**Hand-over after the visit: servo motor with holding brake**

The customer makes servo amplifiers and sells complete drive sets under its own name to builders of packaging machines and small robots. It wants us to build the AC servo motor for the set, with a holding brake and an absolute encoder: 20,000 a year. The set sits mid-market, so cost matters, but not ahead of reliability.

- **Ratings:** 400 W on a 200 V class amplifier; 1.3 N m continuous at 3,000 rpm, 4.5 N m peak, 6,000 rpm top speed. Inertia at most 0.5 kg cm².
- **Brake:** holds 1.3 N m when power fails; releases on 24 V, also 10 % low.
- **Position:** about a million steps a turn. Turns are still counted with the machine off; the amplifier has a battery for that.
- **Mounting:** 60 mm square flange, pilot 50 h7 and 3 mm high, four M5 bolts on a 70 mm circle, put in from behind. Shaft 14 h6, 30 mm long, with a 5 × 5 × 20 key and an M4 end thread.
- **Shaft load:** 245 N across the tip and 98 N along the axis; bearings good for 20,000 h at 3,000 rpm.
- **Room:** 165 mm behind the mounting face. The plug side may reach 50 mm from the axis, packed for shipping; the other three sides, 1 mm past the flange. At most 2 kg.
- **Surroundings:** air to 40 °C, on a 250 mm square aluminium plate. IP65 except at the shaft, where gearbox oil splashes. IEC 60034-1 applies.
- **Cables:** the customer's plugs stay. Their shrouds measure 15.5 × 10.5 (three phases, earth), 10.5 × 8.6 (brake) and 19.5 × 10 mm (encoder, nine places), with 1 mm pins and M2 screws.

We have a general electromechanical works: machining, grinding, presswork, moulding, winding, electronics, welding and finishing. Regular suppliers cover castings, forgings, extrusions, sintered parts, gears, rubber, springs, magnets and catalogue parts.

---

**What the shaft asks for**

1.3 N m at 314 rad/s is 408 W, so the ratings agree. The tip load settles the bearings. With the front bearing's middle 40 mm behind the tip and the rear one 105.5 mm further back, 245 N gives 245 × 145.5/105.5 = 338 N in front and 93 N behind. I take a 6202 in front and let it locate the shaft both ways. With the 98 N thrust and a 40 N preload its equivalent load is about 450 N; at 7.65 kN capacity that is some 27,000 h at 3,000 rpm. A 6001 is enough behind: about 140 N on 5.1 kN gives over 200,000 h. Bending peaks near the front bearing: 9.8 N m on 15 mm is 30 MPa. A notch factor of 4 for the circlip groove beside it makes 120 MPa, about half of C45's fatigue limit.

**Torque without inertia**

A 33 mm bore and a 39.2 mm core need a gap shear of 1.3/(2π × 0.01635² × 0.0392) = 20 kPa at rated torque, reasonable for surface magnets without a fan. A 40 mm bore would allow a shorter core, but at equal torque inertia grows with the square of the diameter. Core, magnets and end rings of the 32 mm rotor have about 0.13 + 0.11 + 0.04 = 0.28 kg cm². Scaled to a 40 mm bore that is 0.41, and with some 0.13 for shaft and brake it breaks the limit. At 33 mm the whole comes to about 0.41.

Twelve slots and ten poles cog 60 times a turn, every 6°. I split the magnets into two rows, 3° apart, so that their main cogging cancels. One rotor sheet does for both rows: its notch stands 1.5° off, and the second pack is turned over. At 6,000 rpm each 2.6 g magnet pulls outward with 0.0026 × 628² × 0.0146 = 15 N. Glue carries that, and a glass-fibre wrap backs it up; alone it would hold a row of ten at a mere 7 MPa. The wrap leaves 0.3 mm to the stator.

A closed stator ring would have to be wound with a needle through slots about 2.2 mm wide, and the needle's lane stays empty of copper. Twelve loose teeth wind well, but their joints add up in the bore's roundness. I stamp the teeth as one sheet, sheared apart up to thin hinges: the stack opens flat for winding, closes, and is welded at one seam. Sixty turns of 0.53 mm wire a coil, four coils a phase, give 2 Ω. At an estimated 2.35 A for rated torque that is 3 × 2.35² × 2 = 33 W cold, about 45 W hot. The wire runs at 10.7 A/mm², so I pot the winding and shrink the frame onto the core to lead the heat out. Aluminium grows away from steel, so a key carries the torque at any temperature.

**Three body sections**

The flange bolts go in from behind, so all four corners are recessed along the body; an M5 cap head has about 1 mm to spare there. One long casting for stator and brake would be simplest to seal. But 0.75° of draft over 105 mm takes 1.4 mm a side, and the frame's wall is only 2 mm at the flats. So the stator frame is a 6063 extrusion, sawn and bored, between two A380 die castings. At 20,000 a year the dies pay, and the seats are turned afterwards.

Spigots centre the sections. Each has an O-ring of 1 mm cord in a groove 0.8 mm deep, a squeeze of 20 %. Four M3 tie screws at 1.5 kN hold the three together: 6,000 N × 0.15 × 0.029 m = 26 N m of friction against 4.5 N m peak. The warm aluminium raises them to about 2.5 kN, or 500 MPa, which calls for class 10.9.

**A brake beside an optical encoder**

Behind the rear bearing the brake would be easy to exchange, but its lining dust would fall beside the encoder. I put it between rotor and rear bearing, so that the bearing and its wall stand between them. The price is service: a new brake means taking the motor apart.

Six springs give 6 × 8.2 N/mm × 3.1 mm = 153 N. On two faces at 18.25 mm mean radius they hold 2 × 153 × 0.01825 × 0.35 = 1.95 N m, and still 1.3 N m at a friction of 0.24. The phenolic disc floats on a square sintered hub. Three ground spacers set the 0.2 mm gap and guide the armature. The coil has 66 Ω and takes 8.7 W. Hot and at 21.6 V I estimate 255 N of pull. The inner pole is ground 0.04 mm back, so that the armature lands on the outer pole alone and remanence cannot hold the brake open.

The magnet body is cold-forged from low-carbon steel and annealed to be magnetically soft. Armature and plate are stamped and ground.

For position, a magnetic sensor at the shaft's end is cheaper and ignores dust, but it would sit about 22 mm behind the brake magnet, whose stray field changes at every switching. I use that principle only to count turns. The fine reading comes from a chrome-on-glass disc lit from the front. Its tracks are centred on the turning shaft to 0.003 mm, which at 12.5 mm radius still leaves 0.014° of error once a turn.

**Plugs and wires**

No long leads cross the motor. The power socket's phase contacts reach through the frame in a moulded tongue and plug into receptacles on the potted board that joins the coils. The brake socket plugs into its coil's terminal in the same way. Both sit on fluororubber gaskets. The encoder's six leads make one turn inside the cover, so that it lifts far enough to reach their plug. Earth has its own lead and screw in the frame. Polyethylene caps protect the pins in transit.

Bearings, shaft seal, O-rings, circlips, keys, magnets, code disc and screws are bought.

**Building it**

The core is wound and potted, then the frame is shrunk on. Rotor, brake and rear bearing are put together in view as one unit, guided through the stator on a jig and pressed into the front bearing. The brake housing slides over, the tie screws are tightened, and three screws from behind draw the brake to its seat; their uneven angles allow only one position. Encoder, cover, seal, key and labels follow. The seal slides on over a thin sleeve, which keeps the keyway's edges off its lip. For service the seal comes out in front, the encoder lies under four screws, and the power and brake sockets each come off with two.

**Against the hand-over note**

- 1.3 and 4.5 N m: estimated at 2.35 and 9.1 A; to be tested.
- 6,000 rpm: to be tested. The winding makes 1.3 × 628/(3 × 2.35) = 116 V a phase, 200 V between lines, so the amplifier must weaken the field a little.
- Inertia: met, about 0.41 of 0.5 kg cm².
- Brake: 1.3 N m is met by calculation down to a friction of 0.24; the lining's friction and release at low voltage are to be tested. Release is estimated up to a gap of 0.28 mm, so only 0.08 mm of wear is allowed: it holds, it is not for stopping. A power failure or the machine's stop button still drops it on a turning shaft; how many such stops the lining bears must be worked out. The braked shaft has about 0.9° of play.
- A million steps, and turns counted on the battery: to be tested.
- Flange, pilot, key and plug shrouds: met, as given: 60 mm square, 49.99 mm and 3 mm high, 5 × 5 × 20 mm, and the note's three outlines.
- Shaft: met. It is 14 h6 over all its 30 mm and on under the seal, to 1.5 mm behind the mounting face. A 15 mm seal journal would begin 4 mm before the face, and a hub bored to 14 mm would stop there. The seal, 14 × 35 × 6 mm, is moulded to order: at the usual width of 7 mm it would strike the circlip behind it.
- Shaft load: met, at 30 MPa in the shaft and 120 at the groove. Bearing life: about 27,000 h by fatigue, against 20,000; a grease for that life near 100 °C is to be chosen by calculation, and tested.
- Room: met. 148.5 of 165 mm behind the face, 43.9 of 50 mm to the brake cap's peak, and 0.15 mm of label past the flange, where 1 mm is free.
- Mass: met, about 1.8 of 2 kg.
- Heat in 40 °C air: to be tested. I expect about 96 °C at the frame and 110 °C in the winding. Class F wire allows 155 °C, but the frame burns fingers, hence the warning label. The label alone will not prevent that, so a sheet, not written yet, must go with every motor and tell the machine builder to put it out of reach or behind a guard that lets air through. The customer will need the same text for the set's manual. The winding has no sensor; the amplifier must calculate its heat. How hot the encoder gets is still to be worked out: its JST GH plug is rated to 85 °C only.
- IP65, oil at the shaft and IEC 60034-1: to be tested. The thinnest wall is 0.8 mm, under one brake-socket screw, and the hole of one power-socket screw goes right through the frame, sealed only by thread lock.
- 20,000 a year: the processes suit it, but whether centring and aligning every encoder keeps pace isn't shown; those times have to be worked out.
- Mid-market cost: not costed, which is due before release. The glass disc and the centring and alignment of the encoder are where I would look first.

design.py (build123d, millimetres) builds the pieces and their assembly, and ends with product, the parts list, where each made piece names the folder of its shop programs. Its other words: bodies: what moves as one, the first standing still; joins: how the copies of a body hold; joints: a tree, each at 0 in the pose drawn; after: joints that move first; stops: copies that meet at the end of a range; springs: their two ends; cables: drawn only; order: each copy with the way it comes from, and how far; show: about six seconds of the product at work; stands: false if it is held, hung or bolted down; mounted: what a wall, door or bench holds; in_place: wound, tied or threaded where it sits; yearly: how many are made in a year; spec: the ratings, loads, sizes and flows of such a product; drives: what moves each axis; tools: tool points with their payload; tolerances: datums, sizes and fits that matter, by piece. Part 1 of 3:

FILE: design.py
"""400 W AC servo motor with holding brake, oil seal, keyed shaft and absolute encoder.

Motor coordinates: Z runs along the shaft from the flange face to the rear, Y points to the sockets.
"""

import functools
import math

from build123d import *


# Outline of the three sections
SIDE = 60
FLAT = 39  # each side, between the corner recesses
COVE_R = 5
EDGE_R = 1.2
CAST_DRAFT = 0.75
CAST_STOCK = 0.5  # on every turned face
LEAD_IN = 0.3
BRACKET_L, FRAME_L, HOUSING_L, COVER_L = 17.5, 61, 44, 26
FRAME_Z = BRACKET_L
HOUSING_Z = FRAME_Z + FRAME_L
COVER_Z = HOUSING_Z + HOUSING_L
SCREW_ALONG, SCREW_OUT = 16, 26.7  # tie screws on one side of each recess, cover screws on the other
COARSE = {2: 0.4, 2.5: 0.45, 3: 0.5, 4: 0.7}  # ISO 261 pitches
CLEAR = {2: 2.4, 2.5: 2.9, 3: 3.4}  # ISO 273 holes

# Flange: the 60 mm servo standard, pilot 50 h7, four M5 bolts on PCD 70
FLANGE_T, FLANGE_R = 7, 4
BOLT_CIRCLE, BOLT_HOLE = 70, 5.8
PILOT_D, PILOT_H, PILOT_CHAMFER = 49.99, 3, 0.5

# Spigot joints, each with an O-ring 54 x 1 that is stretched into its groove and squeezed by 20 %
FRAME_BORE = 56
SPIGOT_D, SPIGOT_L, SPIGOT_BORE = FRAME_BORE - 0.04, 2.7, 52.6
CORD, SPIGOT_RING_D = 1, 54
RING_GROOVE_D, RING_GROOVE_W, RING_GROOVE_AT = 54.4, 1.4, 0.6

# Front bracket: seal 14 x 35 x 6, bearing 6202, circlip DIN 472 35 x 1.5
SEAL_BORE, SEAL_D, SEAL_W, SEAL_DEPTH, SEAL_LEAD_IN = 14, 35, 6, 6.3, 0.6
SEAL_RIB_PAIRS, SEAL_RIB_GAP, SEAL_CLOCK = 6, 2.2, 5
FRONT_BEARING = (15, 21.4, 21.9, 35, 11)  # bore, inner ring, shield, outside, width
FRONT_BEARING_Z, FRONT_SEAT_D, FRONT_WEB_D = 4.5, 35.02, 30  # the outer ring is bonded against its shoulder, so that the shaft has no end float
CLIP_Z = FRONT_BEARING_Z + FRONT_BEARING[4]
CLIP_GROOVE_D, CLIP_GROOVE_W, CLIP_T = 37, 1.6, 1.5
BOSS_D, BOSS_END = 41.6, 18.4
POCKET_FLOOR, POCKET_DRAFT, RIB_T = 3.5, 2.3, 2.4
TIE_L, TIE_THREAD = 105, 9  # drawn to 1.5 kN, which the warm frame raises to 2.5

# Stator: twelve hinged teeth. 1.3 N m takes 2.35 A and 46 W of copper loss with the winding at 110 C; 4.5 N m takes 9.1 A
SLOTS, STATOR_SHEET, STATOR_SHEETS = 12, 0.35, 112
STACK_Z, STACK_L = 25.5, STATOR_SHEETS * STATOR_SHEET
STACK_END = STACK_Z + STACK_L
STATOR_D, STATOR_BORE = FRAME_BORE + 0.09, 33  # the shrink fit centres and cools the core, and is tight up to 114 C; the key takes the torque
LAND_D, LAND_FROM, LAND_L = 55, STACK_END - FRAME_Z, 2  # the core stops on this land of the frame
STATOR_KEY, STATOR_KEY_Z, KEY_PLAY, NOTCH_CORNER = (3, 3, 8), 64.8, 0.05, 0.2  # DIN 6885 A: width, height, length; it stands 1 deep in a notch of the core
TOOTH_W, TIP_W, TIP_BACK, TOOTH_NECK, YOKE_AT, SLOT_R = 4.4, 6.4, 16.7, 17.4, 24.8, 0.3
HINGE_HOLE, HINGE_WEB, SLIT_W, SEAM_ANGLE = 0.6, 0.45, 0.02, 255
HINGE_AT = STATOR_D / 2 - HINGE_WEB - HINGE_HOLE / 2
PEG_AT, PEG_HOLE, PEG_L = 25.35, 1.3, 2
LINER_T, CUFF = 0.2, 2.4  # the liner stands this far out of each end of the core
SADDLE_R, SADDLE_CORE = 0.6, (5.6, 2.2, 1.9)
SADDLE_T = CUFF + SADDLE_R
CHEEK_H, CHEEK_DRAFT, CHEEK_R, INNER_CHEEK_W, OUTER_CHEEK_W = 6.6, 0.5, 26, 8.4, 7.4
END_TURNS = (2.1, 3.2)  # thick at the tooth's neck and at the yoke
TURNS, WIRE_D, COIL_OHMS, TAIL_AT, TAIL_APART = 60, 0.53, 0.5, 18.1, 5.6
RESIN_BORE, FRONT_RESIN_D, BOARD_RESIN_D, BOARD_COVER = STATOR_BORE + 0.2, 52.2, 53.6, 3.1
STAR_BOARD_D, STAR_BOARD_BORE, STAR_BOARD_T, STAR_BOARD_FLAT, TAIL_HOLE = 52, 33.8, 1, 23.1, 0.8
STAR_BOARD_Z = STACK_END + CHEEK_H
RECEPTACLE_D, RECEPTACLE_L, RECEPTACLE_DEPTH, CONTACT_IN, CONTACT_GRIP = 1.8, 3.5, 3.2, 3, 0.04
RECEPTACLE_WAIST = (1.5, 1.6, 2.4)  # the groove that anchors it: diameter, from and to behind its mouth
RECEPTACLE_Z = STAR_BOARD_Z + STAR_BOARD_T + RECEPTACLE_D / 2

# Rotor: 10 poles in two rows, 0.41 kg cm2 with all that turns
POLES, SKEW = 10, 3
ROTOR_SHEET, PACK_SHEETS = 0.5, 40
PACK_L = PACK_SHEETS * ROTOR_SHEET
ROTOR_Z = STACK_Z + STACK_L / 2 - PACK_L
ROTOR_END = ROTOR_Z + 2 * PACK_L
CORE_BORE, CORE_FLAT, CORE_KEY, CORE_NOTCH_TO = 18, 13.2, (4, 4, 32), 10.8
PIP_W, PIP_TO = 0.9, 14.5
MAGNET_W, MAGNET_T, MAGNET_EDGE = 7.4, 2.8, 1.4
ROTOR_D = 2 * (CORE_FLAT + MAGNET_T)
WRAP_T, BALANCE_BORE, BALANCE_T, BALANCE_CHAMFERS = 0.2, CORE_BORE + 0.01, 2.5, (0.4, 0.2)

# Brake: 153 N of springs on two faces at 18.25 mm hold 1.95 N m at a friction of 0.35, and still 1.3 N m at 0.24.
# At 115 C and 10 % under its 24 V the coil pulls 255 N across the new gap of 0.2, and releases up to a gap of 0.28
BRAKE_D, BRAKE_CIRCLE, BRAKE_THREAD = 51.5, 46, 8
MOUNT_AT, MOUNT_ANGLES = 22.3, (60, 170, 310)  # uneven, so that the brake fits only with its terminal under the socket
BODY_L, BODY_BORE, BODY_CHAMFER = 25.8, 15.2, 0.5
POLE_SETBACK = 0.04  # the armature lands on the outer pole alone, so that remanence cannot keep the brake open
WINDOW_ID, WINDOW_OD, WINDOW_DEPTH = 26.5, 40.5, 21.3
BRAKE_TURNS, BRAKE_WIRE_D, BRAKE_OHMS = 1440, 0.224, 66  # twenty layers under two turns of tape
TERMINAL, TERMINAL_Y, TERMINAL_SLOT_W = (3.8, 6.4, RECEPTACLE_L), 18.7, 4  # across its slot, along the shaft, along its receptacles
SPRINGS, SPRING_HOLE, SPRING_DEPTH = 6, 3.9, 13
SPRING_D, SPRING_WIRE, SPRING_COILS, SPRING_FREE = 3.7, 0.7, 11, 16.3
AIR_GAP, ARMATURE_D, ARMATURE_T, ARMATURE_BORE, DISC_T = 0.2, 51, 3.5, 16, 3
PLATE_T, PLATE_BORE, PLATE_SINK_D = 2.5, 33, 4.8
PLATE_SCREW, PLATE_SCREW_PROUD = (2.5, 16), 0.35
SPRING_FITTED = SPRING_DEPTH + AIR_GAP
SPACER_D, SPACER_BORE, SPACER_L, GUIDE_W = 4.5, 2.7, AIR_GAP + ARMATURE_T + DISC_T, 4.6
DISC_D, LINING_BORE, DISC_RELIEF, DISC_BOSS_D, DISC_BOSS_L, DISC_LEAD_IN = 40, 33, 0.3, 31.6, 5, 0.7
HUB_AF, HUB_R, HUB_L, HUB_BORE, HUB_PLAY = 22, 3.5, 10, 15, 0.08  # with the armature's guides, the braked shaft has 0.9 degrees of play
HUB_KEY, HUB_KEYWAY_TO, HUB_KEYWAY_R = (4, 4, 8), 9.3, 0.4
INNER_KEYWAY_DEPTH, KEYWAY_PLAY = 2.5, 0.03
BOBBIN_L, BOBBIN_WALL, BOBBIN_RIM, BOBBIN_PLAY, BOBBIN_NOTCH_W, POTTING_T = 20.4, 1.05, 0.9, 0.1, 1.2, 0.7
BOBBIN_ROOT_R, BOBBIN_BORE_R = 0.5, 1.5  # inside and outside, where the flanges meet the barrel
BOBBIN_GATE_FLAT = WINDOW_OD / 2 - 0.6  # across both flanges; the gate's vestige stays clear of the magnet body

# Brake housing: bearing 6001 in a steel sleeve, and its wave washer
REAR_BEARING = (12, 17.1, 17.7, 28, 8)
REAR_SEAT_D, REAR_HOLE_D, REAR_BOSS_D = 31, 23, 36.6
SLEEVE_D, SLEEVE_BORE, SLEEVE_L = REAR_SEAT_D + 0.05, 28.04, 9.6  # as ground; the press fit closes the bore to a sliding seat for the bearing
BRAKE_SEAT, REAR_BEARING_AT, WAVE_H, WAVE_PRESS, REAR_WALL = 32.5, 33, 1.4, 0.2, 4
WAVE_AT = REAR_BEARING_AT + REAR_BEARING[4]
HOUSING_BORE, MOUTH_D, MOUTH_L = BRAKE_D + 0.1, 52.4, 5  # the bore centres the magnet body; the mouth ends before the brake socket's screws
CORED_D, BORE_DRAFT, BRAKE_RIB_W = 51.4, 1.2, 6
HEAD_BORE_D, HEAD_BORE_DEPTH = 5.2, 2.4
NOTCH_AT, NOTCH_R, NOTCH_DRAFT = 36, 3.3, 1.7
COVER_THREAD = 8
WASHER_D, WASHER_BORE, WASHER_T = 5.6, 3.1, 1  # DIN 7980 M3
BODY_Z = HOUSING_Z + BRAKE_SEAT - BODY_L
ARMATURE_Z = BODY_Z - AIR_GAP - ARMATURE_T
DISC_Z = ARMATURE_Z - DISC_T
PLATE_Z = DISC_Z - PLATE_T
HUB_Z = ARMATURE_Z - 2.2 - HUB_L

SHAFT_D, SHAFT_OUT, SHAFT_CHAMFER = 13.995, 30, 0.5
KEY, KEYWAY_DEPTH, KEY_Z, KEY_ANGLE = (5, 5, 20), 3, -17.5, -90
END_THREAD, REAR_THREAD = 15, 7.5
CENTRE_CONE = 1.1  # the 60 degree centres open this much wider than their threads
JOURNAL_Z, SHAFT_END = 1.5, 128.5  # the journal begins behind the seal's lip, and leaves a land before the circlip
SHAFT_GROOVE_D, SHAFT_GROOVE_W, SHAFT_CLIP_T = 14.3, 1.1, 1  # DIN 471 15 x 1
SHAFT_GROOVES = (FRONT_BEARING_Z - SHAFT_GROOVE_W, HUB_Z + HUB_L)
SHAFT_STEPS = [  # diameter, and where it ends
    (SHAFT_D, JOURNAL_Z),  # h6: output end and seal track
    (15.01, CLIP_Z),  # k5: front bearing
    (20, ROTOR_Z - BALANCE_T),  # collar
    (CORE_BORE + 0.05, ROTOR_END + BALANCE_T + 0.5),  # knurled seat of the core
    (17.2, HUB_Z),
    (HUB_BORE - 0.02, ARMATURE_Z),  # sliding seat of the brake hub
    (14.2, HOUSING_Z + REAR_BEARING_AT),
    (12.01, HOUSING_Z + WAVE_AT + 1),  # k5: rear bearing
    (7.98, SHAFT_END),  # encoder hub
]
COLLAR = 2

# Encoder
BASE_D, BASE_T, BASE_BORE, BASE_PILOT_H, BASE_PILOT_WALL = 49.8, 1.8, 13, 1.3, 1.3
BASE_GATE_FLAT = BASE_D / 2 - 0.8  # the gate's vestige stays clear of the cover's O-ring, however the base is shifted
POST_AT, POST_CLOCK, POST_D, POST_H, POST_HOLE, POST_HOLE_DEPTH = 20, 15, 4.6, 10.1, 1.9, 7
BASE_SCREW_AT, BASE_SCREW_CLOCK, BASE_HOLE, BASE_FLOAT = 21.5, 32, 3.2, 0.25  # base and board shift together until the sensor lies on its tracks
TRACK_R, LAMP_D, LAMP_H, LAMP_CUP_H = 12.5, 4.7, 4.6, 3
LAMP_LEAD_AT, LAMP_LEAD_PITCH, LAMP_LEAD_D = 19, 2.54, 0.45
SHIM = (3.06, 6, 0.5)  # bore, outside, thickness; picked for each motor, it sets the gap of 1 between disc and sensor
DISC_HUB_BORE, DISC_HUB_DEPTH = 8, 6
DISC_HUB_Z = SHAFT_END + SHIM[2] - DISC_HUB_DEPTH
DISC_HUB_STEPS = [(12, 5.4), (16, 6.6), (11, 9.2), (7.5, 10.7)]  # sleeve, flange, seats of disc and magnet
CODE_DISC_D, CODE_DISC_T, CODE_DISC_PLAY, GLUE_PLAY = 30, 1, 0.2, 0.06  # the disc's play is room to centre its tracks on the running shaft
BOARD_D, BOARD_BORE, BOARD_T, BOARD_HOLE, DRIVER_NOTCH_W = 47, 13, 1.2, 2.4, 5.6
BOARD_Z = COVER_Z + POST_H
HEADER_AT, HEADER = (11, -9), (10.8, 4.1, 4.3)  # JST GH, six ways, side entry
PLUG, PLUG_IN, PLUG_PITCH, PLUG_GRIP = (8.75, 5.7, 3), 3.2, 1.25, 0.04

# Encoder cover
COVER_D, COVER_WALL, COVER_DRAFT, COVER_EDGE_R = 54, 2, 0.75, 1
COVER_FLANGE_T, LUG_T, LUG_FROM = 1.8, 4, 12.7
COVER_RING_D, COVER_REBATE_W, COVER_REBATE_DEPTH = 50, 1.25, 0.8
TOWER, TOWER_WALL, TOWER_FOOT = (20, 13), 1.7, 14  # rises from the drum to the encoder socket
TOWER_MOUTH = (TOWER[0] - 2 * TOWER_WALL, TOWER[1] - 2 * TOWER_WALL)

# Sockets and their shipping caps; a socket's own y points to the flange, its z away from the shaft
POWER_AT = (-5, SIDE / 2, 67.5)
BRAKE_AT = (11, 29.45, 89.5)
ENCODER_AT = (11, 27.3, 136)
POWER_BASE, BRAKE_BASE, ENCODER_BASE = (28, 19, 3.5), (16.5, 19, 4.3), (28, 14.5, 3.5)
POWER_SHROUD, BRAKE_SHROUD, ENCODER_SHROUD = (15.5, 10.5), (10.5, 8.6), (19.5, 10)
SHROUD_H, SHROUD_WALL, SHROUD_R, SOCKET_FLOOR, HOLLOW_H, SOCKET_DRAFT = 9.2, 1, 1.6, 4, 2.3, 1
CAP_WALL, CAP_GRIP, CAP_EAVES_R = 1.3, 0.15, 1.8
LOW_ROOF, BRAKE_ROOF = (10.4, 13), (11.4, 14.4)  # eaves and peak of a cap, above its socket's seat
PIN_D, PIN_PITCH, PIN_AT, PIN_TAIL, PIN_UP, PIN_COLLAR, PIN_POINT = 1, 3, 3, 2, 5.4, (1.6, 0.4), 0.3  # the collar is moulded into the floor
PHASE_PITCH, PHASE_Y, EARTH_PIN = 4.2, -2.1, (2.1, 1.9)  # 3.2 of creepage between any two
PHASE_PINS = [(k * PHASE_PITCH, PHASE_Y) for k in (-1, 0, 1)]  # U, V, W
CRANK_Z, CRANK_R, LEG_Y = 1.7, 1.5, POWER_AT[2] - RECEPTACLE_Z  # the phase contacts step back inside the socket, to stand over the connection board
BRAKE_PINS = [(0, k * PIN_PITCH / 2) for k in (-1, 1)]
ENCODER_PINS = [((k - 4) * PIN_PITCH / 2, 1.3 if k % 2 else -1.3) for k in range(9)]
EAR_Y, EAR_T, EAR_BORE = 6.6, 1.9, 4.3
SOCKET_THREAD, SOCKET_DRILLED = 2.75, 3.4
BRAKE_SOCKET_THREAD, BRAKE_SOCKET_DRILLED = 2.7, 3.3  # with a flat floor, in the thin wall over the brake
POWER_SCREWS, POWER_NUTS = [(-11, EAR_Y), (11, -EAR_Y)], [(11.4, 6.9), (-11.4, -6.9)]
BRAKE_SCREWS, BRAKE_NUTS = [(-5.3, EAR_Y), (0.5, -EAR_Y)], [(5.3, EAR_Y), (-5.3, -EAR_Y)]
ENCODER_NUTS = [(-11.6, 0), (11.6, 0)]
NUT_D, NUT_L = 3, 3  # M2 inserts for the screws of the cable plugs
POWER_SEAL, BRAKE_SEAL = (16.4, 14.8, 3), (7.4, 6.2, 1)  # inside of the gasket: width, length, radius
GASKET_W, GASKET_T, GASKET_BEAD, GASKET_WEB, REBATE_W, REBATE_DEPTH, PAD_INSET = 1, 1.5, 0.3, 0.8, 1.3, 1.15, 0.3
BRAKE_CORE_OUTS, CORE_OUT_D, CORE_OUT_H = [(0.4, 6.9), (5.5, -6.9)], 2.8, 3
SKIRT_H, SKIRT_WALL = 1.5, 1.1
EARTH_ROOM_Y, EARTH_AT, TAG_D, TAG_T, TAG_REACH, TAG_ANGLE = -0.6, (-5.7, 1.9), 4.8, 0.5, 3.2, 40
WINDOW_W, TONGUE_W, TONGUE_DRAFT, MOUTH_GAP = 3, 2.8, 0.5, 0.2  # a tongue of the socket takes its contacts through the wall
POWER_TONGUE_L, BRAKE_TONGUE_L = 2 * PHASE_PITCH + TONGUE_W, PIN_PITCH + TONGUE_W - 0.2
POCKET_Y = STAR_BOARD_FLAT + 0.4  # floor of the pocket in the resin that takes the power socket's tongue
BRAKE_MOUTH_Y = TERMINAL_Y + TERMINAL[2]
PHASE_LEG_Z, BRAKE_TAIL = STAR_BOARD_FLAT - CONTACT_IN - POWER_AT[1], BRAKE_AT[1] + PIN_AT - BRAKE_MOUTH_Y + CONTACT_IN
TERMINAL_SLOT_DEPTH = BRAKE_AT[2] + TERMINAL[1] / 2 - BODY_Z
SEAT_MARGIN, SEAT_R = 0.3, WINDOW_W / 2

# Labels, without their print
LABEL_W, LABEL_T, LABEL_R, LABEL_AT = 17, 0.15, 0.8, (-2.2, 46.8)
RATING_PLATE, RATING_PLATE_AT = (20, 32), 23  # under the brake housing


def slope(degrees):
    return math.tan(math.radians(degrees))


def polar(radius, degrees):
    return radius * math.cos(math.radians(degrees)), radius * math.sin(math.radians(degrees))


def four_ways(x, y):
    return [(x, y), (-y, x), (-x, -y), (y, -x)]


def on_socket(at, x, y, z=0):
    """A point of a socket in motor coordinates."""
    return at[0] + x, at[1] + z, at[2] - y


def socket_plane(at, start=0):
    """A socket's seat, on a piece whose origin lies at Z = start."""
    return Plane((at[0], at[1], at[2] - start), x_dir=(1, 0, 0), z_dir=(0, 1, 0))


TIE_SCREWS = four_ways(SCREW_ALONG, SCREW_OUT)
COVER_SCREWS = four_ways(SCREW_OUT, SCREW_ALONG)
BRAKE_BOLTS = [polar(BRAKE_CIRCLE / 2, 120 * k) for k in range(3)]
BRAKE_MOUNTS = [polar(MOUNT_AT, a) for a in MOUNT_ANGLES]
SPRING_SEATS = [polar(BRAKE_CIRCLE / 2, (k + 0.5) * 360 / SPRINGS) for k in range(SPRINGS)]
POSTS = [polar(POST_AT, POST_CLOCK + 120 * k) for k in range(3)]
BASE_SCREWS = [polar(BASE_SCREW_AT, BASE_SCREW_CLOCK + 180 * k) for k in range(2)]
LAMP_LEADS = [(-LAMP_LEAD_AT, k * LAMP_LEAD_PITCH / 2) for k in (-1, 1)]
TOOTH_ANGLES = [k * 360 / SLOTS for k in range(SLOTS)]
COIL_ENDS = [polar(math.hypot(TAIL_AT, TAIL_APART / 2), a + k * math.degrees(math.atan2(TAIL_APART / 2, TAIL_AT))) for a in TOOTH_ANGLES for k in (-1, 1)]
PHASE_XS = [POWER_AT[0] + x for x, _ in PHASE_PINS]
UP = (Align.CENTER, Align.CENTER, Align.MIN)
DOWN = (Align.CENTER, Align.CENTER, Align.MAX)


def half_section(points, rounded=(), radius=0):
    """A closed (r, z) outline to revolve about Z; the corners numbered in rounded get the radius."""
    with BuildSketch() as section:
        with BuildLine():
            Polyline(*points, close=True)
        make_face()
        if rounded:
            fillet([v for v in section.vertices() if any(math.dist((v.X, v.Y), points[k]) < 1e-6 for k in rounded)], radius)
    return Plane.XZ * section.sketch


def ring_section(bore, outside, length, inner_chamfer=0, outer_chamfer=0):
    ri, ro, a, b = bore / 2, outside / 2, inner_chamfer, outer_chamfer
    corners = [(ri, a), (ri + a, 0), (ro - b, 0), (ro, b), (ro, length - b), (ro - b, length), (ri + a, length), (ri, length - a)]
    return half_section(list(dict.fromkeys(corners)))


def rounded_outline(sizes, grow=0):
    width, length, radius = sizes
    with BuildSketch() as outline:
        RectangleRounded(width + 2 * grow, length + 2 * grow, radius + grow)
    return outline.sketch


def drill_depth(size, thread):
    """Full-diameter depth of the tap drill under a blind thread."""
    return thread + 3 * COARSE[size]


def tapped_hole(size, thread, drilled=None, flat=False):
    """The room of a blind thread that runs from z = 0 down, with the tap drill's point or a flat floor."""
    core, depth = (size - COARSE[size]) / 2, drilled or drill_depth(size, thread)
    point = 0 if flat else core / slope(70)
    with BuildPart() as hole:
        revolve(half_section([(0, 0), (size / 2, 0), (size / 2, -thread), (core, -thread), (core, -depth), (0, -depth - point)]), Axis.Z)
    return hole.part


def body_outline(inset=0):
    """The square with recessed corners that all three sections share."""
    with BuildSketch() as outline:
        Rectangle(SIDE - 2 * inset, SIDE - 2 * inset)
        with GridLocations(FLAT + SIDE / 2, FLAT + SIDE / 2, 2, 2):
            RectangleRounded(SIDE / 2 + 2 * inset, SIDE / 2 + 2 * inset, COVE_R + inset, mode=Mode.SUBTRACT)
        fillet([v for v in outline.vertices() if max(abs(v.X), abs(v.Y)) > SIDE / 2 - inset - 0.01], EDGE_R - inset)
    return outline.sketch


def drafted_body(start, length, inset=0):
    """The two end sections of a length of that outline, narrowing to the rear as it leaves a die."""
    return [Pos(0, 0, start + z) * body_outline(inset + z * slope(CAST_DRAFT)) for z in (0, length)]


def notch_outline(grow=0):
    """Room for the head of the first tie screw, open to the side and the recess."""
    with BuildSketch() as notch:
        with Locations((SCREW_ALONG - NOTCH_R - grow, SCREW_OUT - NOTCH_R - grow)):
            RectangleRounded(5 * NOTCH_R, 4 * NOTCH_R, NOTCH_R + grow, align=(Align.MIN, Align.MIN))
    return notch.sketch


def spigot_profile():
    """(r, distance from the joint face) along a spigot and its O-ring groove."""
    r, g = SPIGOT_D / 2, RING_GROOVE_D / 2
    far = RING_GROOVE_AT + RING_GROOVE_W
    return [(r, 0), (r, RING_GROOVE_AT), (g, RING_GROOVE_AT), (g, far), (r, far), (r, SPIGOT_L - LEAD_IN), (r - LEAD_IN, SPIGOT_L)]


# ---------------------------------------------------------------- housings


@functools.cache
def bracket_casting():
    s, end = CAST_STOCK, BRACKET_L + SPIGOT_L + CAST_STOCK
    lean, wall = (end - POCKET_FLOOR) * slope(POCKET_DRAFT), SPIGOT_BORE / 2 - s + 0.1
    with BuildPart() as pocket:
        revolve(half_section([(BOSS_D / 2, end), (BOSS_D / 2 + lean, POCKET_FLOOR), (wall - lean, POCKET_FLOOR), (wall, end)], (1, 2), 1.2), Axis.Z)
        with BuildSketch(Plane.XY.offset(CLIP_Z)):
            with PolarLocations(BOSS_D / 2, 4):
                Rectangle(BOSS_D / 2, RIB_T)
        extrude(amount=POCKET_FLOOR - CLIP_Z - 1, taper=-POCKET_DRAFT, mode=Mode.SUBTRACT)
    seal, web, seat = SEAL_D / 2 - s, FRONT_WEB_D / 2 - s, FRONT_SEAT_D / 2 - s
    with BuildPart() as casting:
        with BuildSketch(Plane.XY.offset(-s)):
            RectangleRounded(SIDE, SIDE, FLANGE_R)
        extrude(amount=FLANGE_T + s, taper=CAST_DRAFT)
        loft(drafted_body(-s, BRACKET_L + 2 * s), ruled=True)
        with Locations((0, 0, -s)):
            Cone(PILOT_D / 2 + s - 0.15, PILOT_D / 2 + s, PILOT_H, align=DOWN)
        with Locations((0, 0, BRACKET_L + s)):
            Cone(SPIGOT_D / 2 + s, SPIGOT_D / 2 + s - 0.15, SPIGOT_L, align=UP)
        add(pocket.part, mode=Mode.SUBTRACT)
        floor, shoulder = SEAL_DEPTH - PILOT_H - s, FRONT_BEARING_Z + s
        cored = [(0, -PILOT_H - s), (seal + 0.2, -PILOT_H - s), (seal - 0.25, floor), (web, floor), (web + 0.2, shoulder), (seat - 0.4, shoulder), (seat + 0.3, BOSS_END + s)]
        revolve(half_section([*cored, (BOSS_D / 2 + 1, BOSS_END + s), (BOSS_D / 2 + 1.1, end), (0, end)], (2, 5), 0.8), Axis.Z, mode=Mode.SUBTRACT)
    return casting.part


def make_front_bracket():
    pilot, seal, web, seat, c = PILOT_D / 2, SEAL_D / 2, FRONT_WEB_D / 2, FRONT_SEAT_D / 2, LEAD_IN
    floor, groove, clear = SEAL_DEPTH - PILOT_H, CLIP_Z + CLIP_GROOVE_W, SPIGOT_BORE / 2
    with BuildPart() as bracket:
        add(bracket_casting())
        turned = [(SIDE, 0), (pilot, 0), (pilot, PILOT_CHAMFER - PILOT_H), (pilot - PILOT_CHAMFER, -PILOT_H), (seal + SEAL_LEAD_IN, -PILOT_H), (seal, SEAL_LEAD_IN - PILOT_H), (seal, floor), (web, floor),
                  (web, FRONT_BEARING_Z), (seat, FRONT_BEARING_Z), (seat, CLIP_Z), (CLIP_GROOVE_D / 2, CLIP_Z), (CLIP_GROOVE_D / 2, groove), (seat, groove), (seat, BOSS_END - c), (seat + c, BOSS_END),
                  (clear, BOSS_END), (clear, BRACKET_L + SPIGOT_L), *[(r, BRACKET_L + z) for r, z in reversed(spigot_profile())], (SIDE, BRACKET_L)]
        revolve(half_section(turned), Axis.Z, mode=Mode.INTERSECT)
        with PolarLocations(BOLT_CIRCLE / 2, 4, 45):
            Hole(BOLT_HOLE / 2)
        with Locations(*[(x, y, BRACKET_L) for x, y in TIE_SCREWS]):
            add(tapped_hole(3, TIE_THREAD), mode=Mode.SUBTRACT)
    return bracket.part


def window_outline(length):
    """The milled slot that takes a socket's tongue of that length."""
    with BuildSketch() as window:
        SlotOverall(length + WINDOW_W - TONGUE_W, WINDOW_W)
    return window.sketch


STATOR_KEY_AT = (-POWER_AT[0], POWER_AT[2] - STATOR_KEY_Z)  # over the middle of the frame, inside the power socket's gasket


def make_stator_frame():
    bore, land, c, seat = FRAME_BORE / 2, LAND_D / 2, LEAD_IN, socket_plane(POWER_AT, FRAME_Z)
    bored = [(bore + c, 0), (bore, c), (bore, LAND_FROM), (land, LAND_FROM), (land, LAND_FROM + LAND_L), (bore, LAND_FROM + LAND_L), (bore, FRAME_L - c), (bore + c, FRAME_L)]
    with BuildPart() as frame:
        extrude(body_outline(), FRAME_L)
        revolve(half_section([(0, 0), *bored, (0, FRAME_L)]), Axis.Z, mode=Mode.SUBTRACT)
        with Locations(*TIE_SCREWS):
            Hole(CLEAR[3] / 2)
        with Locations(seat * Pos(*POWER_SCREWS[0])):
            add(tapped_hole(2, SOCKET_THREAD, SOCKET_DRILLED), mode=Mode.SUBTRACT)
        with BuildSketch(seat):  # window, keyway, earth screw, and the socket screw in the thin of the wall, which is sealed in
            with Locations((0, LEG_Y)):
                add(window_outline(POWER_TONGUE_L))
            with Locations(STATOR_KEY_AT):
                SlotOverall(STATOR_KEY[2], STATOR_KEY[0], rotation=90)
            with Locations(POWER_SCREWS[1]):
                Circle(2 / 2)
            with Locations(EARTH_AT):
                Circle(2.5 / 2)
        extrude(amount=-SIDE / 4, mode=Mode.SUBTRACT)
    return frame.part


@functools.cache
def housing_casting():
    s, floor, mouth = CAST_STOCK, HOUSING_L - REAR_WALL, -SPIGOT_L - CAST_STOCK
    top, seat, hole, shoulder = BRAKE_SEAT - s, REAR_SEAT_D / 2 - s, REAR_HOLE_D / 2 - s, WAVE_AT + WAVE_H - s
    with BuildPart() as room:
        outer = [(0, mouth), (CORED_D / 2, mouth), (CORED_D / 2 - (floor - mouth) * slope(BORE_DRAFT), floor), (REAR_BOSS_D / 2 + 0.5, floor), (REAR_BOSS_D / 2, top)]
        inner = [(seat + 0.3, top), (seat - 0.3, shoulder), (hole + 0.2, shoulder), (hole, HOUSING_L + s), (0, HOUSING_L + s)]
        revolve(half_section(outer + inner, (2, 3, 6), 1.2), Axis.Z)
        with BuildSketch(Plane.XY.offset(top)):  # three ribs carry the brake
            with Locations(*[Rot(0, 0, a) * Pos(MOUNT_AT, 0) for a in MOUNT_ANGLES]):
                Rectangle(2 * BRAKE_RIB_W, BRAKE_RIB_W)
        extrude(amount=floor - top + 1, taper=-3, mode=Mode.SUBTRACT)
    with BuildPart() as notch:
        extrude(Pos(0, 0, NOTCH_AT) * notch_outline(), HOUSING_L - NOTCH_AT + 2 * s, taper=-NOTCH_DRAFT)
    with BuildPart() as casting:
        loft(drafted_body(-s, HOUSING_L + 2 * s), ruled=True)
        with Locations((0, 0, -s)):
            Cone(SPIGOT_D / 2 + s - 0.15, SPIGOT_D / 2 + s, SPIGOT_L, align=DOWN)
        add(room.part, mode=Mode.SUBTRACT)
        with PolarLocations(0, 4):
            add(notch.part, mode=Mode.SUBTRACT)
    return casting.part


def housing_bores():
    """(r, z) from the mouth along the brake's bore and seat, the sleeve's seat and the encoder's pilot bore."""
    mouth, bore, seat, hole, c = MOUTH_D / 2, HOUSING_BORE / 2, REAR_SEAT_D / 2, REAR_HOLE_D / 2, LEAD_IN
    step, shoulder = MOUTH_L - SPIGOT_L, WAVE_AT + WAVE_H
    return [(mouth, -SPIGOT_L), (mouth, step), (bore, step + 1), (bore, BRAKE_SEAT), (seat + c, BRAKE_SEAT), (seat, BRAKE_SEAT + c), (seat, shoulder), (hole, shoulder)]


def make_brake_housing():
    hole, c = REAR_HOLE_D / 2, LEAD_IN
    with BuildPart() as housing:
        add(housing_casting())
        turned = [(SIDE, 0), *[(r, -z) for r, z in spigot_profile()], *housing_bores(), (hole, HOUSING_L - c), (hole + c, HOUSING_L), (SIDE, HOUSING_L)]
        revolve(half_section(turned), Axis.Z, mode=Mode.INTERSECT)
        with Locations(*TIE_SCREWS):
            Hole(CLEAR[3] / 2)
        with Locations(*[(x, y, HOUSING_L) for x, y in COVER_SCREWS]):
            add(tapped_hole(3, COVER_THREAD), mode=Mode.SUBTRACT)
        with Locations(*[(x, y, HOUSING_L) for x, y in BRAKE_MOUNTS]):
            CounterBoreHole(CLEAR[2.5] / 2, HEAD_BORE_D / 2, HEAD_BORE_DEPTH, HOUSING_L - BRAKE_SEAT)
        with Locations(*[(x, y, HOUSING_L) for x, y in BASE_SCREWS]):
            Hole(2.5 / 2, REAR_WALL + 1)
        with BuildSketch(socket_plane(BRAKE_AT, HOUSING_Z)):  # level seat of the brake socket
            with Locations((2, 0)):
                RectangleRounded(BRAKE_BASE[0] + 4 + 2 * SEAT_MARGIN, BRAKE_BASE[1] + 2 * SEAT_MARGIN, SEAT_R)
        extrude(amount=1, mode=Mode.SUBTRACT)
        with BuildSketch(socket_plane(BRAKE_AT, HOUSING_Z)):
            add(window_outline(BRAKE_TONGUE_L), rotation=90)
        extrude(amount=-SIDE / 6, mode=Mode.SUBTRACT)
        with Locations(*[socket_plane(BRAKE_AT, HOUSING_Z) * Pos(x, y) for x, y in BRAKE_SCREWS]):
            add(tapped_hole(2, BRAKE_SOCKET_THREAD, BRAKE_SOCKET_DRILLED, flat=True), mode=Mode.SUBTRACT)
    return housing.part


def make_bearing_sleeve():  # it grows with the bearing, where the bare casting would open by 0.02 when warm
    with BuildPart() as sleeve:
        revolve(ring_section(SLEEVE_BORE, SLEEVE_D, SLEEVE_L, LEAD_IN, LEAD_IN), Axis.Z)
    return sleeve.part


def cover_room(wall):
    """The cover's drum, less a wall."""
    r, end = COVER_D / 2 - wall, COVER_L - wall
    return half_section([(0, 0), (r, 0), (r - end * slope(COVER_DRAFT), end), (0, end)], (2,), COVER_EDGE_R)


def make_encoder_cover():
    inset = (HOUSING_L + CAST_STOCK) * slope(CAST_DRAFT)
    bore, seat = COVER_D / 2 - COVER_WALL, socket_plane(ENCODER_AT, COVER_Z)
    with BuildPart() as lugs:
        loft(drafted_body(0, LUG_T, inset), ruled=True)
        with BuildSketch():
            with PolarLocations(0, 4):
                with Locations((COVER_D / 3, LUG_FROM)):
                    Rectangle(SIDE / 4, FLAT / 2 - LUG_FROM + 1, align=(Align.MIN, Align.MIN))
        extrude(amount=LUG_T, taper=2, mode=Mode.INTERSECT)
    with BuildPart() as cover:
        loft(drafted_body(0, COVER_FLANGE_T, inset), ruled=True)
        with BuildSketch():
            with PolarLocations(0, 4):
                add(notch_outline((HOUSING_L - NOTCH_AT) * slope(NOTCH_DRAFT)))
        extrude(amount=COVER_FLANGE_T, mode=Mode.SUBTRACT)
        add(lugs.part)
        revolve(cover_room(0), Axis.Z)
        with BuildSketch(seat):
            RectangleRounded(*TOWER, 2)
        extrude(amount=TOWER_FOOT - ENCODER_AT[1], taper=-SOCKET_DRAFT)
        revolve(cover_room(COVER_WALL), Axis.Z, mode=Mode.SUBTRACT)
        with BuildSketch(seat):
            RectangleRounded(*TOWER_MOUTH, 1.5)
        extrude(amount=TOWER_FOOT - ENCODER_AT[1], taper=SOCKET_DRAFT, mode=Mode.SUBTRACT)
        Cylinder(bore + COVER_REBATE_W, COVER_REBATE_DEPTH, align=UP, mode=Mode.SUBTRACT)  # for the O-ring
        with Locations(*COVER_SCREWS):
            Cone(CLEAR[3] / 2, CLEAR[3] / 2 + 0.05, LUG_T, align=UP, mode=Mode.SUBTRACT)
    return cover.part


def label_corners():
    return [polar(LABEL_W / math.sqrt(3), 90 + 120 * k) for k in range(3)]


def make_warning_label():
    with BuildPart() as label:
        with BuildSketch() as outline:
            Polygon(*label_corners(), align=None)
            fillet(outline.vertices(), LABEL_R)
        extrude(amount=LABEL_T)
    return label.part


def make_rating_plate():
    with BuildPart() as plate:
        with BuildSketch():
            RectangleRounded(*RATING_PLATE, LABEL_R)
        extrude(amount=LABEL_T)
    return plate.part


# ---------------------------------------------------------------- stator


def turn_point(point, degrees):
    return polar(math.hypot(*point), math.degrees(math.atan2(point[1], point[0])) + degrees)


def slot_corners():
    """A slot about +X, from the bore on one side round the yoke to the bore on the other."""
    half = 180 / SLOTS
    flank = [(STATOR_BORE / 2 - 1, TIP_W / 2), (TIP_BACK, TIP_W / 2), (TOOTH_NECK, TOOTH_W / 2), (YOKE_AT, TOOTH_W / 2)]
    side = [turn_point(p, -half) for p in flank]
    return [*side, (YOKE_AT / math.cos(math.radians(half)), 0), *[(x, -y) for x, y in reversed(side)]]


def make_stator_lamination():
    """Twelve teeth, sheared apart up to a thin hinge at the rim: the stack is opened out flat to be wound, then closed and welded at its one seam."""
    with BuildSketch() as slot:
        Polygon(*slot_corners(), align=None)
        fillet([v for v in slot.vertices() if v.X > TOOTH_NECK - 0.2 and abs(v.Y) > 1], SLOT_R)
        with Locations((HINGE_AT, 0)):
            Circle(HINGE_HOLE / 2)
            Rectangle(HINGE_AT - YOKE_AT, SLIT_W, align=(Align.MAX, Align.CENTER))
    with BuildPart() as sheet:
        with BuildSketch():
            Circle(STATOR_D / 2)
            Circle(STATOR_BORE / 2, mode=Mode.SUBTRACT)
            with PolarLocations(0, SLOTS, 180 / SLOTS):
                add(slot.sketch, mode=Mode.SUBTRACT)
            with PolarLocations(STATOR_D / 2, 1, SEAM_ANGLE):  # the groove for the weld
                Rectangle(2 * HINGE_WEB + HINGE_HOLE, HINGE_HOLE, mode=Mode.SUBTRACT)
            with PolarLocations(PEG_AT, SLOTS):
                Circle(PEG_HOLE / 2, mode=Mode.SUBTRACT)
            with Locations((0, SIDE / 2 - KEY_PLAY)):
                RectangleRounded(STATOR_KEY[0] + KEY_PLAY, 2 * STATOR_KEY[1], NOTCH_CORNER, mode=Mode.SUBTRACT)
        extrude(amount=STATOR_SHEET)
    return sheet.part


def beside_tooth(x, short=0):
    """The point of a slot beside the tooth on +X that lies this far short of the slot's middle."""
    return x, x * slope(180 / SLOTS) - short / math.cos(math.radians(180 / SLOTS))


def slot_face(corners):
    """A face in the slot about +X, from its corners beside one tooth; they begin and end on the slot's middle."""
    side = [turn_point(p, -180 / SLOTS) for p in corners]
    with BuildSketch() as face:
        Polygon(*side, *[(x, -y) for x, y in reversed(side[1:-1])], align=None)
    return face.sketch


FLAP_GAP = 0.02  # between each flap of a liner and the slot's middle
LINER_BACK = [beside_tooth(YOKE_AT), (YOKE_AT, TOOTH_W / 2), (TOOTH_NECK, TOOTH_W / 2)]


def make_slot_liner():
    """One sheet along the yoke, down both teeth, across under their tips, and back up between the two coils."""
    t, neck, yoke, flank = LINER_T, TOOTH_NECK + LINER_T, YOKE_AT - LINER_T, TOOTH_W / 2 + LINER_T
    flap = [beside_tooth(TOOTH_NECK, FLAP_GAP), beside_tooth(yoke - t, FLAP_GAP), beside_tooth(yoke - t, FLAP_GAP + t), beside_tooth(neck, FLAP_GAP + t)]
    creases = [turn_point(p, -180 / SLOTS) for p in LINER_BACK[1:]]
    with BuildPart() as liner:
        with BuildSketch() as section:
            add(slot_face([*LINER_BACK, *flap, (neck, flank), (yoke, flank), beside_tooth(yoke)]))
            fillet([v for v in section.vertices() if any(math.dist((v.X, abs(v.Y)), (x, abs(y))) < 1e-4 for x, y in creases)], SLOT_R)
        extrude(amount=STACK_L + 2 * CUFF, dir=(0, 0, 1))
    return liner.part


@functools.cache
def insulator_form():
    """The saddle that lies between the cuffs of two liners, and the cheeks that stand outside them."""
    with BuildPart() as form:
        with BuildSketch(Plane.YZ.offset(TOOTH_NECK - 0.5)) as saddle:
            Rectangle(TOOTH_W, SADDLE_T, align=(Align.CENTER, Align.MIN))
            fillet(saddle.vertices().group_by(Axis.Y)[-1], SADDLE_R)
        extrude(amount=YOKE_AT - TOOTH_NECK + 1)
        with BuildSketch():
            Rectangle(TOOTH_NECK, INNER_CHEEK_W, align=(Align.MIN, Align.CENTER))
            with Locations((YOKE_AT, 0)):
                Rectangle(CHEEK_R, OUTER_CHEEK_W, align=(Align.MIN, Align.CENTER))
            Circle(STATOR_BORE / 2, mode=Mode.SUBTRACT)
            Circle(CHEEK_R, mode=Mode.INTERSECT)
        extrude(amount=CHEEK_H, taper=CHEEK_DRAFT)
    return form.part


def make_tooth_insulator():
    with BuildPart() as insulator:
        add(insulator_form())
        with BuildSketch():
            with Locations(((TOOTH_NECK + YOKE_AT) / 2, 0)):
                RectangleRounded(*SADDLE_CORE[:2], 0.5)
        extrude(amount=SADDLE_CORE[2], taper=1, mode=Mode.SUBTRACT)
        with Locations((PEG_AT, 0)):  # the gate lies on the peg's tip, and its vestige stands free in the core's hole
            Cylinder(PEG_HOLE / 2 - 0.06, PEG_L, align=DOWN)
        with BuildSketch():  # two prongs straddle the tooth's tip, so that it cannot swing on its peg
            Rectangle(TOOTH_NECK - 0.05, INNER_CHEEK_W - 0.1, align=(Align.MIN, Align.CENTER))
            Rectangle(2 * YOKE_AT, TIP_W + 0.1, mode=Mode.SUBTRACT)
            Circle(STATOR_BORE / 2 + 0.05, mode=Mode.SUBTRACT)
        extrude(amount=-PEG_L)
    return insulator.part


@functools.cache
def coil_form():  # laid in layers of 12, 11, 12, 11, 9 and 5 turns on the opened core; its middle lies at z = 0
    window = STACK_L + 2 * SADDLE_T
    with BuildPart() as coil:
        for at, end_turn in zip((TOOTH_NECK + LINER_T, YOKE_AT - LINER_T), END_TURNS):
            with BuildSketch(Plane.YZ.offset(at)):
                RectangleRounded(2 * beside_tooth(at, FLAP_GAP + LINER_T)[1], window + 2 * end_turn, end_turn + SADDLE_R)
        loft(ruled=True)
        with BuildSketch(Plane.YZ):
            RectangleRounded(TOOTH_W + 2 * LINER_T, window, SADDLE_R)
        extrude(amount=STATOR_D / 2, mode=Mode.SUBTRACT)
    return coil.part


@functools.cache
def make_coil():
    with BuildPart() as coil:
        add(coil_form())
        with Locations(*[(TAIL_AT, k * TAIL_APART / 2, STACK_L / 2 + SADDLE_T) for k in (-1, 1)]):
            Cylinder(WIRE_D / 2, CHEEK_H - SADDLE_T + STAR_BOARD_T + 0.5, align=UP)
    return coil.part


def potting(outside, length, coil):
    """Resin on one end of the core, round the cuffs, insulators and end turns."""
    with BuildPart() as resin:
        revolve(ring_section(RESIN_BORE, outside, length), Axis.Z)
        with BuildSketch():
            with PolarLocations(0, SLOTS, 180 / SLOTS):
                add(slot_face([*LINER_BACK, beside_tooth(TOOTH_NECK)]))
        extrude(amount=CUFF, dir=(0, 0, 1), mode=Mode.SUBTRACT)
        with PolarLocations(0, SLOTS):
            add([insulator_form(), Pos(0, 0, -STACK_L / 2) * coil], mode=Mode.SUBTRACT)
    return resin.part


def make_stator_resin():
    return potting(FRONT_RESIN_D, CHEEK_H, coil_form())


def make_board_resin():
    """The casting's rear end buries the connection board with all its joints; a plug in the mould leaves the pocket for the power socket."""
    facing = Plane((0, POCKET_Y, RECEPTACLE_Z - STACK_END), x_dir=(1, 0, 0), z_dir=(0, 1, 0))
    with BuildPart() as resin:
        add(potting(BOARD_RESIN_D, CHEEK_H + STAR_BOARD_T + BOARD_COVER, make_coil()))
        extrude(Pos(0, 0, CHEEK_H) * star_board_outline(), STAR_BOARD_T, mode=Mode.SUBTRACT)
        with BuildSketch(facing):
            with Locations((POWER_AT[0], 0)):
                SlotOverall(POWER_TONGUE_L + 0.4, TONGUE_W + 0.4)
        extrude(amount=BOARD_RESIN_D / 4, mode=Mode.SUBTRACT)
        with Locations(*[facing * Pos(x, 0) for x in PHASE_XS]):
            Cone(PIN_D / 2 + 0.1, PIN_D / 2 + 0.2, POCKET_Y - STAR_BOARD_FLAT, align=DOWN, mode=Mode.SUBTRACT)
            with Locations((0, 0, STAR_BOARD_FLAT - POCKET_Y)):
                Cylinder(RECEPTACLE_D / 2 + 0.01, RECEPTACLE_L, align=DOWN, mode=Mode.SUBTRACT)
    return resin.part


def star_board_outline():
    with BuildSketch() as outline:
        Circle(STAR_BOARD_D / 2)
        Circle(STAR_BOARD_BORE / 2, mode=Mode.SUBTRACT)
        with Locations((0, STAR_BOARD_FLAT)):
            Rectangle(STAR_BOARD_D, STAR_BOARD_D / 4, align=(Align.CENTER, Align.MIN), mode=Mode.SUBTRACT)
    return outline.sketch


def make_connection_board():
    with BuildPart() as board:
        extrude(star_board_outline(), STAR_BOARD_T)
        with Locations(*COIL_ENDS):
            Hole(TAIL_HOLE / 2)
    return board.part


# ---------------------------------------------------------------- rotor


def shaft_step(k):
    """(r, z) along one step of the shaft, with a lead-in on the end that faces away from the collar."""
    (d, end), start = SHAFT_STEPS[k], SHAFT_STEPS[k - 1][1] if k else -SHAFT_OUT
    r, c = d / 2, SHAFT_CHAMFER if k == 0 else 0.2 if k == COLLAR + 1 else LEAD_IN
    return ([(r - c, start), (r, start + c)] if k <= COLLAR else [(r, start)]) + ([(r, end - c), (r - c, end)] if k >= COLLAR else [(r, end)])


KEYWAYS = [  # key, middle, floor
    (KEY, KEY_Z, SHAFT_D / 2 - KEYWAY_DEPTH),
    (CORE_KEY, ROTOR_Z + PACK_L, CORE_BORE / 2 - INNER_KEYWAY_DEPTH),
    (HUB_KEY, HUB_Z + HUB_L / 2, HUB_BORE / 2 - INNER_KEYWAY_DEPTH),
]


def make_shaft():
    with BuildPart() as shaft:
        revolve(half_section([(0, -SHAFT_OUT), *[p for k in range(len(SHAFT_STEPS)) for p in shaft_step(k)], (0, SHAFT_END)]), Axis.Z)
        with Locations(*[(0, 0, z) for z in SHAFT_GROOVES]):
            add(make_ring(SHAFT_GROOVE_D, SHAFT_STEPS[COLLAR][0], SHAFT_GROOVE_W), mode=Mode.SUBTRACT)
        for (width, _, length), middle, floor in KEYWAYS:
            with BuildSketch(Plane.YZ.offset(floor)):
                with Locations((0, middle)):
                    SlotOverall(length, width, rotation=90)
            extrude(amount=width, mode=Mode.SUBTRACT)
        for place, size, thread in ((Location((0, 0, -SHAFT_OUT), (180, 0, 0)), 4, END_THREAD), (Location((0, 0, SHAFT_END)), 3, REAR_THREAD)):
            with Locations(place):
                add(tapped_hole(size, thread), mode=Mode.SUBTRACT)
                Cone(0, CENTRE_CONE * size / 2, CENTRE_CONE * size / 2 / slope(30), align=DOWN, mode=Mode.SUBTRACT)
    return shaft.part


def core_corners():
    """A decagon with a pip on each corner, between which the magnets lie; it stands half the skew off the key's notch."""
    half = 180 / POLES
    foot = (CORE_FLAT - PIP_W / 2 * math.sin(math.radians(half))) / math.cos(math.radians(half))
    pip = [(foot, -PIP_W / 2), (PIP_TO, -PIP_W / 2), (PIP_TO, PIP_W / 2), (foot, PIP_W / 2)]
    return [turn_point(p, (2 * k + 1) * half + SKEW / 2) for k in range(POLES) for p in pip]


def keyed_bore(bore, key, to, radius):
    with BuildSketch() as outline:
        Circle(bore / 2)
        RectangleRounded(to, key[0] + KEYWAY_PLAY, radius, align=(Align.MIN, Align.CENTER))
    return outline.sketch


def core_bore_outline():
    return keyed_bore(CORE_BORE, CORE_KEY, CORE_NOTCH_TO, ROTOR_SHEET / 2)


def make_rotor_lamination():  # bonded into two packs; the second is turned over, which gives the skew
    with BuildPart() as sheet:
        with BuildSketch() as outline:
            Polygon(*core_corners(), align=None)
            fillet([v for v in outline.vertices() if math.hypot(v.X, v.Y) > PIP_TO], ROTOR_SHEET / 2)
            add(core_bore_outline(), mode=Mode.SUBTRACT)
        extrude(amount=ROTOR_SHEET)
    return sheet.part


def make_magnet():
    half = MAGNET_W / 2
    with BuildPart() as magnet:
        with BuildSketch():
            with BuildLine():
                Polyline((MAGNET_EDGE, half), (0, half), (0, -half), (MAGNET_EDGE, -half))
                ThreePointArc((MAGNET_EDGE, -half), (MAGNET_T, 0), (MAGNET_EDGE, half))
            make_face()
        extrude(amount=PACK_L)
    return magnet.part


def make_ring(bore, outside, length, inner_chamfer=0, outer_chamfer=0):
    with BuildPart() as ring:
        revolve(ring_section(bore, outside, length, inner_chamfer, outer_chamfer), Axis.Z)
    return ring.part


def make_balance_ring():  # without the holes that balancing drills in each one
    with BuildPart() as ring:
        revolve(ring_section(BALANCE_BORE, ROTOR_D, BALANCE_T, *BALANCE_CHAMFERS), Axis.Z)
    return ring.part


def make_magnet_wrap():
    return make_ring(ROTOR_D + 0.04, ROTOR_D + 2 * WRAP_T, 2 * PACK_L + 2 * BALANCE_T - 1)

# ---------------------------------------------------------------- brake


def body_profile():
    """(r, z) round the magnet body, from the bore at its pole faces."""
    bore, inner, outer, rim, c = BODY_BORE / 2, WINDOW_ID / 2, WINDOW_OD / 2, BRAKE_D / 2, BODY_CHAMFER
    return [(bore, POLE_SETBACK), (inner, POLE_SETBACK), (inner, WINDOW_DEPTH), (outer, WINDOW_DEPTH), (outer, 0), (rim, 0), (rim, BODY_L - c), (rim - c, BODY_L), (bore + c, BODY_L), (bore, BODY_L - c)]


TERMINAL_SLOT_FROM = math.sqrt((WINDOW_OD / 2) ** 2 - (BRAKE_AT[0] + TERMINAL_SLOT_W / 2) ** 2) - 0.3


def make_magnet_body():
    with BuildPart() as body:
        revolve(half_section(body_profile()), Axis.Z)
        with Locations(*SPRING_SEATS):
            Cylinder(SPRING_HOLE / 2, SPRING_DEPTH, align=UP, mode=Mode.SUBTRACT)
        with BuildSketch():  # open to the pole face, so that coil and terminal go in together
            SlotCenterPoint((BRAKE_AT[0], BRAKE_D / 2), (BRAKE_AT[0], TERMINAL_SLOT_FROM), TERMINAL_SLOT_W)
        extrude(amount=TERMINAL_SLOT_DEPTH, mode=Mode.SUBTRACT)
        with Locations(*[Location((x, y, 0), (180, 0, 0)) for x, y in BRAKE_BOLTS], *[Location((x, y, BODY_L)) for x, y in BRAKE_MOUNTS]):
            add(tapped_hole(2.5, BRAKE_THREAD), mode=Mode.SUBTRACT)
    return body.part


def terminal_receptacles():
    return [Pos(x, y, TERMINAL[2]) * make_receptacle() for x, y in BRAKE_PINS]


def make_brake_terminal():  # moulded round its receptacles, whose backs stay bare for the coil's ends; the gate lies between them
    with BuildPart() as terminal:
        loft([Pos(0, 0, z) * rounded_outline((*TERMINAL[:2], 0.5), -z * slope(SOCKET_DRAFT)) for z in (0, TERMINAL[2])], ruled=True)
        add(terminal_receptacles(), mode=Mode.SUBTRACT)
        with Locations(*BRAKE_PINS):
            Hole(RECEPTACLE_WAIST[0] / 2)
    return terminal.part


BOBBIN_ID, BOBBIN_OD = WINDOW_ID + 2 * BOBBIN_PLAY, WINDOW_OD - 2 * BOBBIN_PLAY
BOBBIN_LEAN = BOBBIN_L * slope(0.6)
WINDING_ID, WINDING_OD = BOBBIN_ID + 2 * BOBBIN_LEAN + 2 * BOBBIN_RIM, BOBBIN_OD - 0.4


def make_bobbin():
    ri, rw, ro, w = BOBBIN_ID / 2, WINDING_ID / 2, BOBBIN_OD / 2, BOBBIN_WALL
    corners = [(ri + BOBBIN_LEAN, 0), (ro, 0), (ro, BOBBIN_RIM), (rw, w), (rw, BOBBIN_L - w), (ro, BOBBIN_L - BOBBIN_RIM), (ro, BOBBIN_L), (ri, BOBBIN_L)]
    with BuildPart() as bobbin:
        with BuildSketch(Plane.XZ) as section:
            Polygon(*corners, align=None)
            fillet(section.vertices().filter_by_position(Axis.X, rw - 0.01, rw + 0.01), BOBBIN_ROOT_R)
            fillet(section.vertices().sort_by(Axis.X)[:2], BOBBIN_BORE_R)
        revolve(axis=Axis.Z)
        with Locations((rw, 0)):  # the winding's inner end comes up through this notch
            Box(ro, BOBBIN_NOTCH_W, w + BOBBIN_ROOT_R, align=(Align.MIN, Align.CENTER, Align.MIN), mode=Mode.SUBTRACT)
        split(bisect_by=Plane((0, BOBBIN_GATE_FLAT, 0), z_dir=(0, 1, 0)), keep=Keep.BOTTOM)
    return bobbin.part


def make_brake_coil():
    ri, ro, length = WINDING_ID / 2, WINDING_OD / 2, BOBBIN_L - 2 * BOBBIN_WALL
    with BuildPart() as coil:
        revolve(half_section([(ri, 0), (ro, 0), (ro, length), (ri, length)], (0, 3), BOBBIN_ROOT_R), Axis.Z)
    return coil.part


def make_brake_resin():
    return make_ring(WINDOW_ID + 0.04, WINDOW_OD - 0.04, POTTING_T)


def make_brake_spring():
    return make_ring(SPRING_D - 2 * SPRING_WIRE, SPRING_D, SPRING_FITTED)


def make_armature():
    with BuildPart() as armature:
        with BuildSketch():
            Circle(ARMATURE_D / 2)
            Circle(ARMATURE_BORE / 2, mode=Mode.SUBTRACT)
            with PolarLocations(BRAKE_CIRCLE / 2 + GUIDE_W / 2, 3):  # it slides on the spacers
                SlotCenterToCenter(GUIDE_W, GUIDE_W, mode=Mode.SUBTRACT)
        extrude(amount=ARMATURE_T)
    return armature.part


def make_brake_plate():
    with BuildPart() as plate:
        revolve(ring_section(PLATE_BORE, BRAKE_D, PLATE_T), Axis.Z)
        with Locations(*[Location((x, y, 0), (180, 0, 0)) for x, y in BRAKE_BOLTS]):
            CounterSinkHole(SPACER_BORE / 2, PLATE_SINK_D / 2, counter_sink_angle=90)
    return plate.part


def make_spacer():
    with BuildPart() as spacer:
        revolve(ring_section(SPACER_BORE, SPACER_D, SPACER_L), Axis.Z)
    return spacer.part


HUB_SQUARE = (HUB_AF, HUB_AF, HUB_R)


def hub_outline(inset=0):
    """The keyway points to a corner."""
    return Rot(0, 0, 45) * rounded_outline(HUB_SQUARE, -inset)


def make_friction_disc(stock=0):
    """Two linings, and a boss that reaches through the plate to drive on 5 mm of the hub."""
    lining, rim, boss, d, low, high, play = LINING_BORE / 2, DISC_D / 2, DISC_BOSS_D / 2, DISC_RELIEF, -stock, DISC_T + stock, HUB_PLAY / 2
    front = [(0, -DISC_BOSS_L), (boss - 0.1, -DISC_BOSS_L), (boss, d), (lining - d, d), (lining + stock, low), (rim, low)]
    with BuildPart() as disc:
        revolve(half_section([*front, (rim - 0.1, high), (lining + stock, high), (lining - d, DISC_T - d), (0, DISC_T - d)]), Axis.Z)
        loft([Pos(0, 0, z) * rounded_outline(HUB_SQUARE, play - inset) for z, inset in ((-DISC_BOSS_L, stock), (DISC_T, stock / 2))], ruled=True, mode=Mode.SUBTRACT)
        loft([Pos(0, 0, z - DISC_BOSS_L) * rounded_outline(HUB_SQUARE, play + DISC_LEAD_IN - z) for z in (0, 2 * DISC_LEAD_IN)], ruled=True, mode=Mode.SUBTRACT)
    return disc.part


def hub_bore_outline(stock=0):
    return keyed_bore(HUB_BORE - 2 * stock, HUB_KEY, HUB_KEYWAY_TO, HUB_KEYWAY_R)


def make_brake_hub(stock=0):
    bore, c = HUB_BORE / 2, LEAD_IN
    with BuildPart() as hub:
        extrude(hub_outline(), HUB_L - c)
        loft([Pos(0, 0, HUB_L - c) * hub_outline(0.2), Pos(0, 0, HUB_L) * hub_outline(0.2 + 1.5 * c)], ruled=True)  # the disc's lead-in, with a land for the punch
        extrude(hub_bore_outline(stock), HUB_L, mode=Mode.SUBTRACT)
        Cone(bore + c, bore - c, 2 * c, align=UP, mode=Mode.SUBTRACT)
    return hub.part


# ---------------------------------------------------------------- encoder


def make_encoder_base():
    pilot = REAR_HOLE_D / 2 - BASE_FLOAT
    with BuildPart() as base:
        revolve(half_section([(BASE_BORE / 2, 0), (pilot - BASE_PILOT_WALL, 0), (pilot - BASE_PILOT_WALL, -BASE_PILOT_H), (pilot - LEAD_IN, -BASE_PILOT_H), (pilot, LEAD_IN - BASE_PILOT_H), (pilot, 0),
                              (BASE_D / 2, 0), (BASE_D / 2, BASE_T - 0.5), (BASE_D / 2 - 0.5, BASE_T), (BASE_BORE / 2, BASE_T)]), Axis.Z)
        split(bisect_by=Plane.YZ.offset(BASE_GATE_FLAT), keep=Keep.BOTTOM)
        with Locations(*[(x, y, POST_H) for x, y in POSTS]):
            Cone(POST_D / 2 + 0.15, POST_D / 2, POST_H - BASE_T, align=DOWN)
            Cone(POST_HOLE / 2 - 0.07, POST_HOLE / 2, POST_HOLE_DEPTH, align=DOWN, mode=Mode.SUBTRACT)
        with Locations((-TRACK_R, 0, BASE_T)):  # the lamp's cup, open toward its leads
            Cone(LAMP_D / 2 + 1.2, LAMP_D / 2 + 1.1, LAMP_CUP_H, align=UP)
            Cylinder(LAMP_D / 2 + GLUE_PLAY / 2, LAMP_CUP_H, align=UP, mode=Mode.SUBTRACT)
            Box(LAMP_D, LAMP_LEAD_PITCH + 0.8, LAMP_CUP_H, align=(Align.MAX, Align.CENTER, Align.MIN), mode=Mode.SUBTRACT)
        with Locations(*BASE_SCREWS):
            Hole(BASE_HOLE / 2)
    return base.part
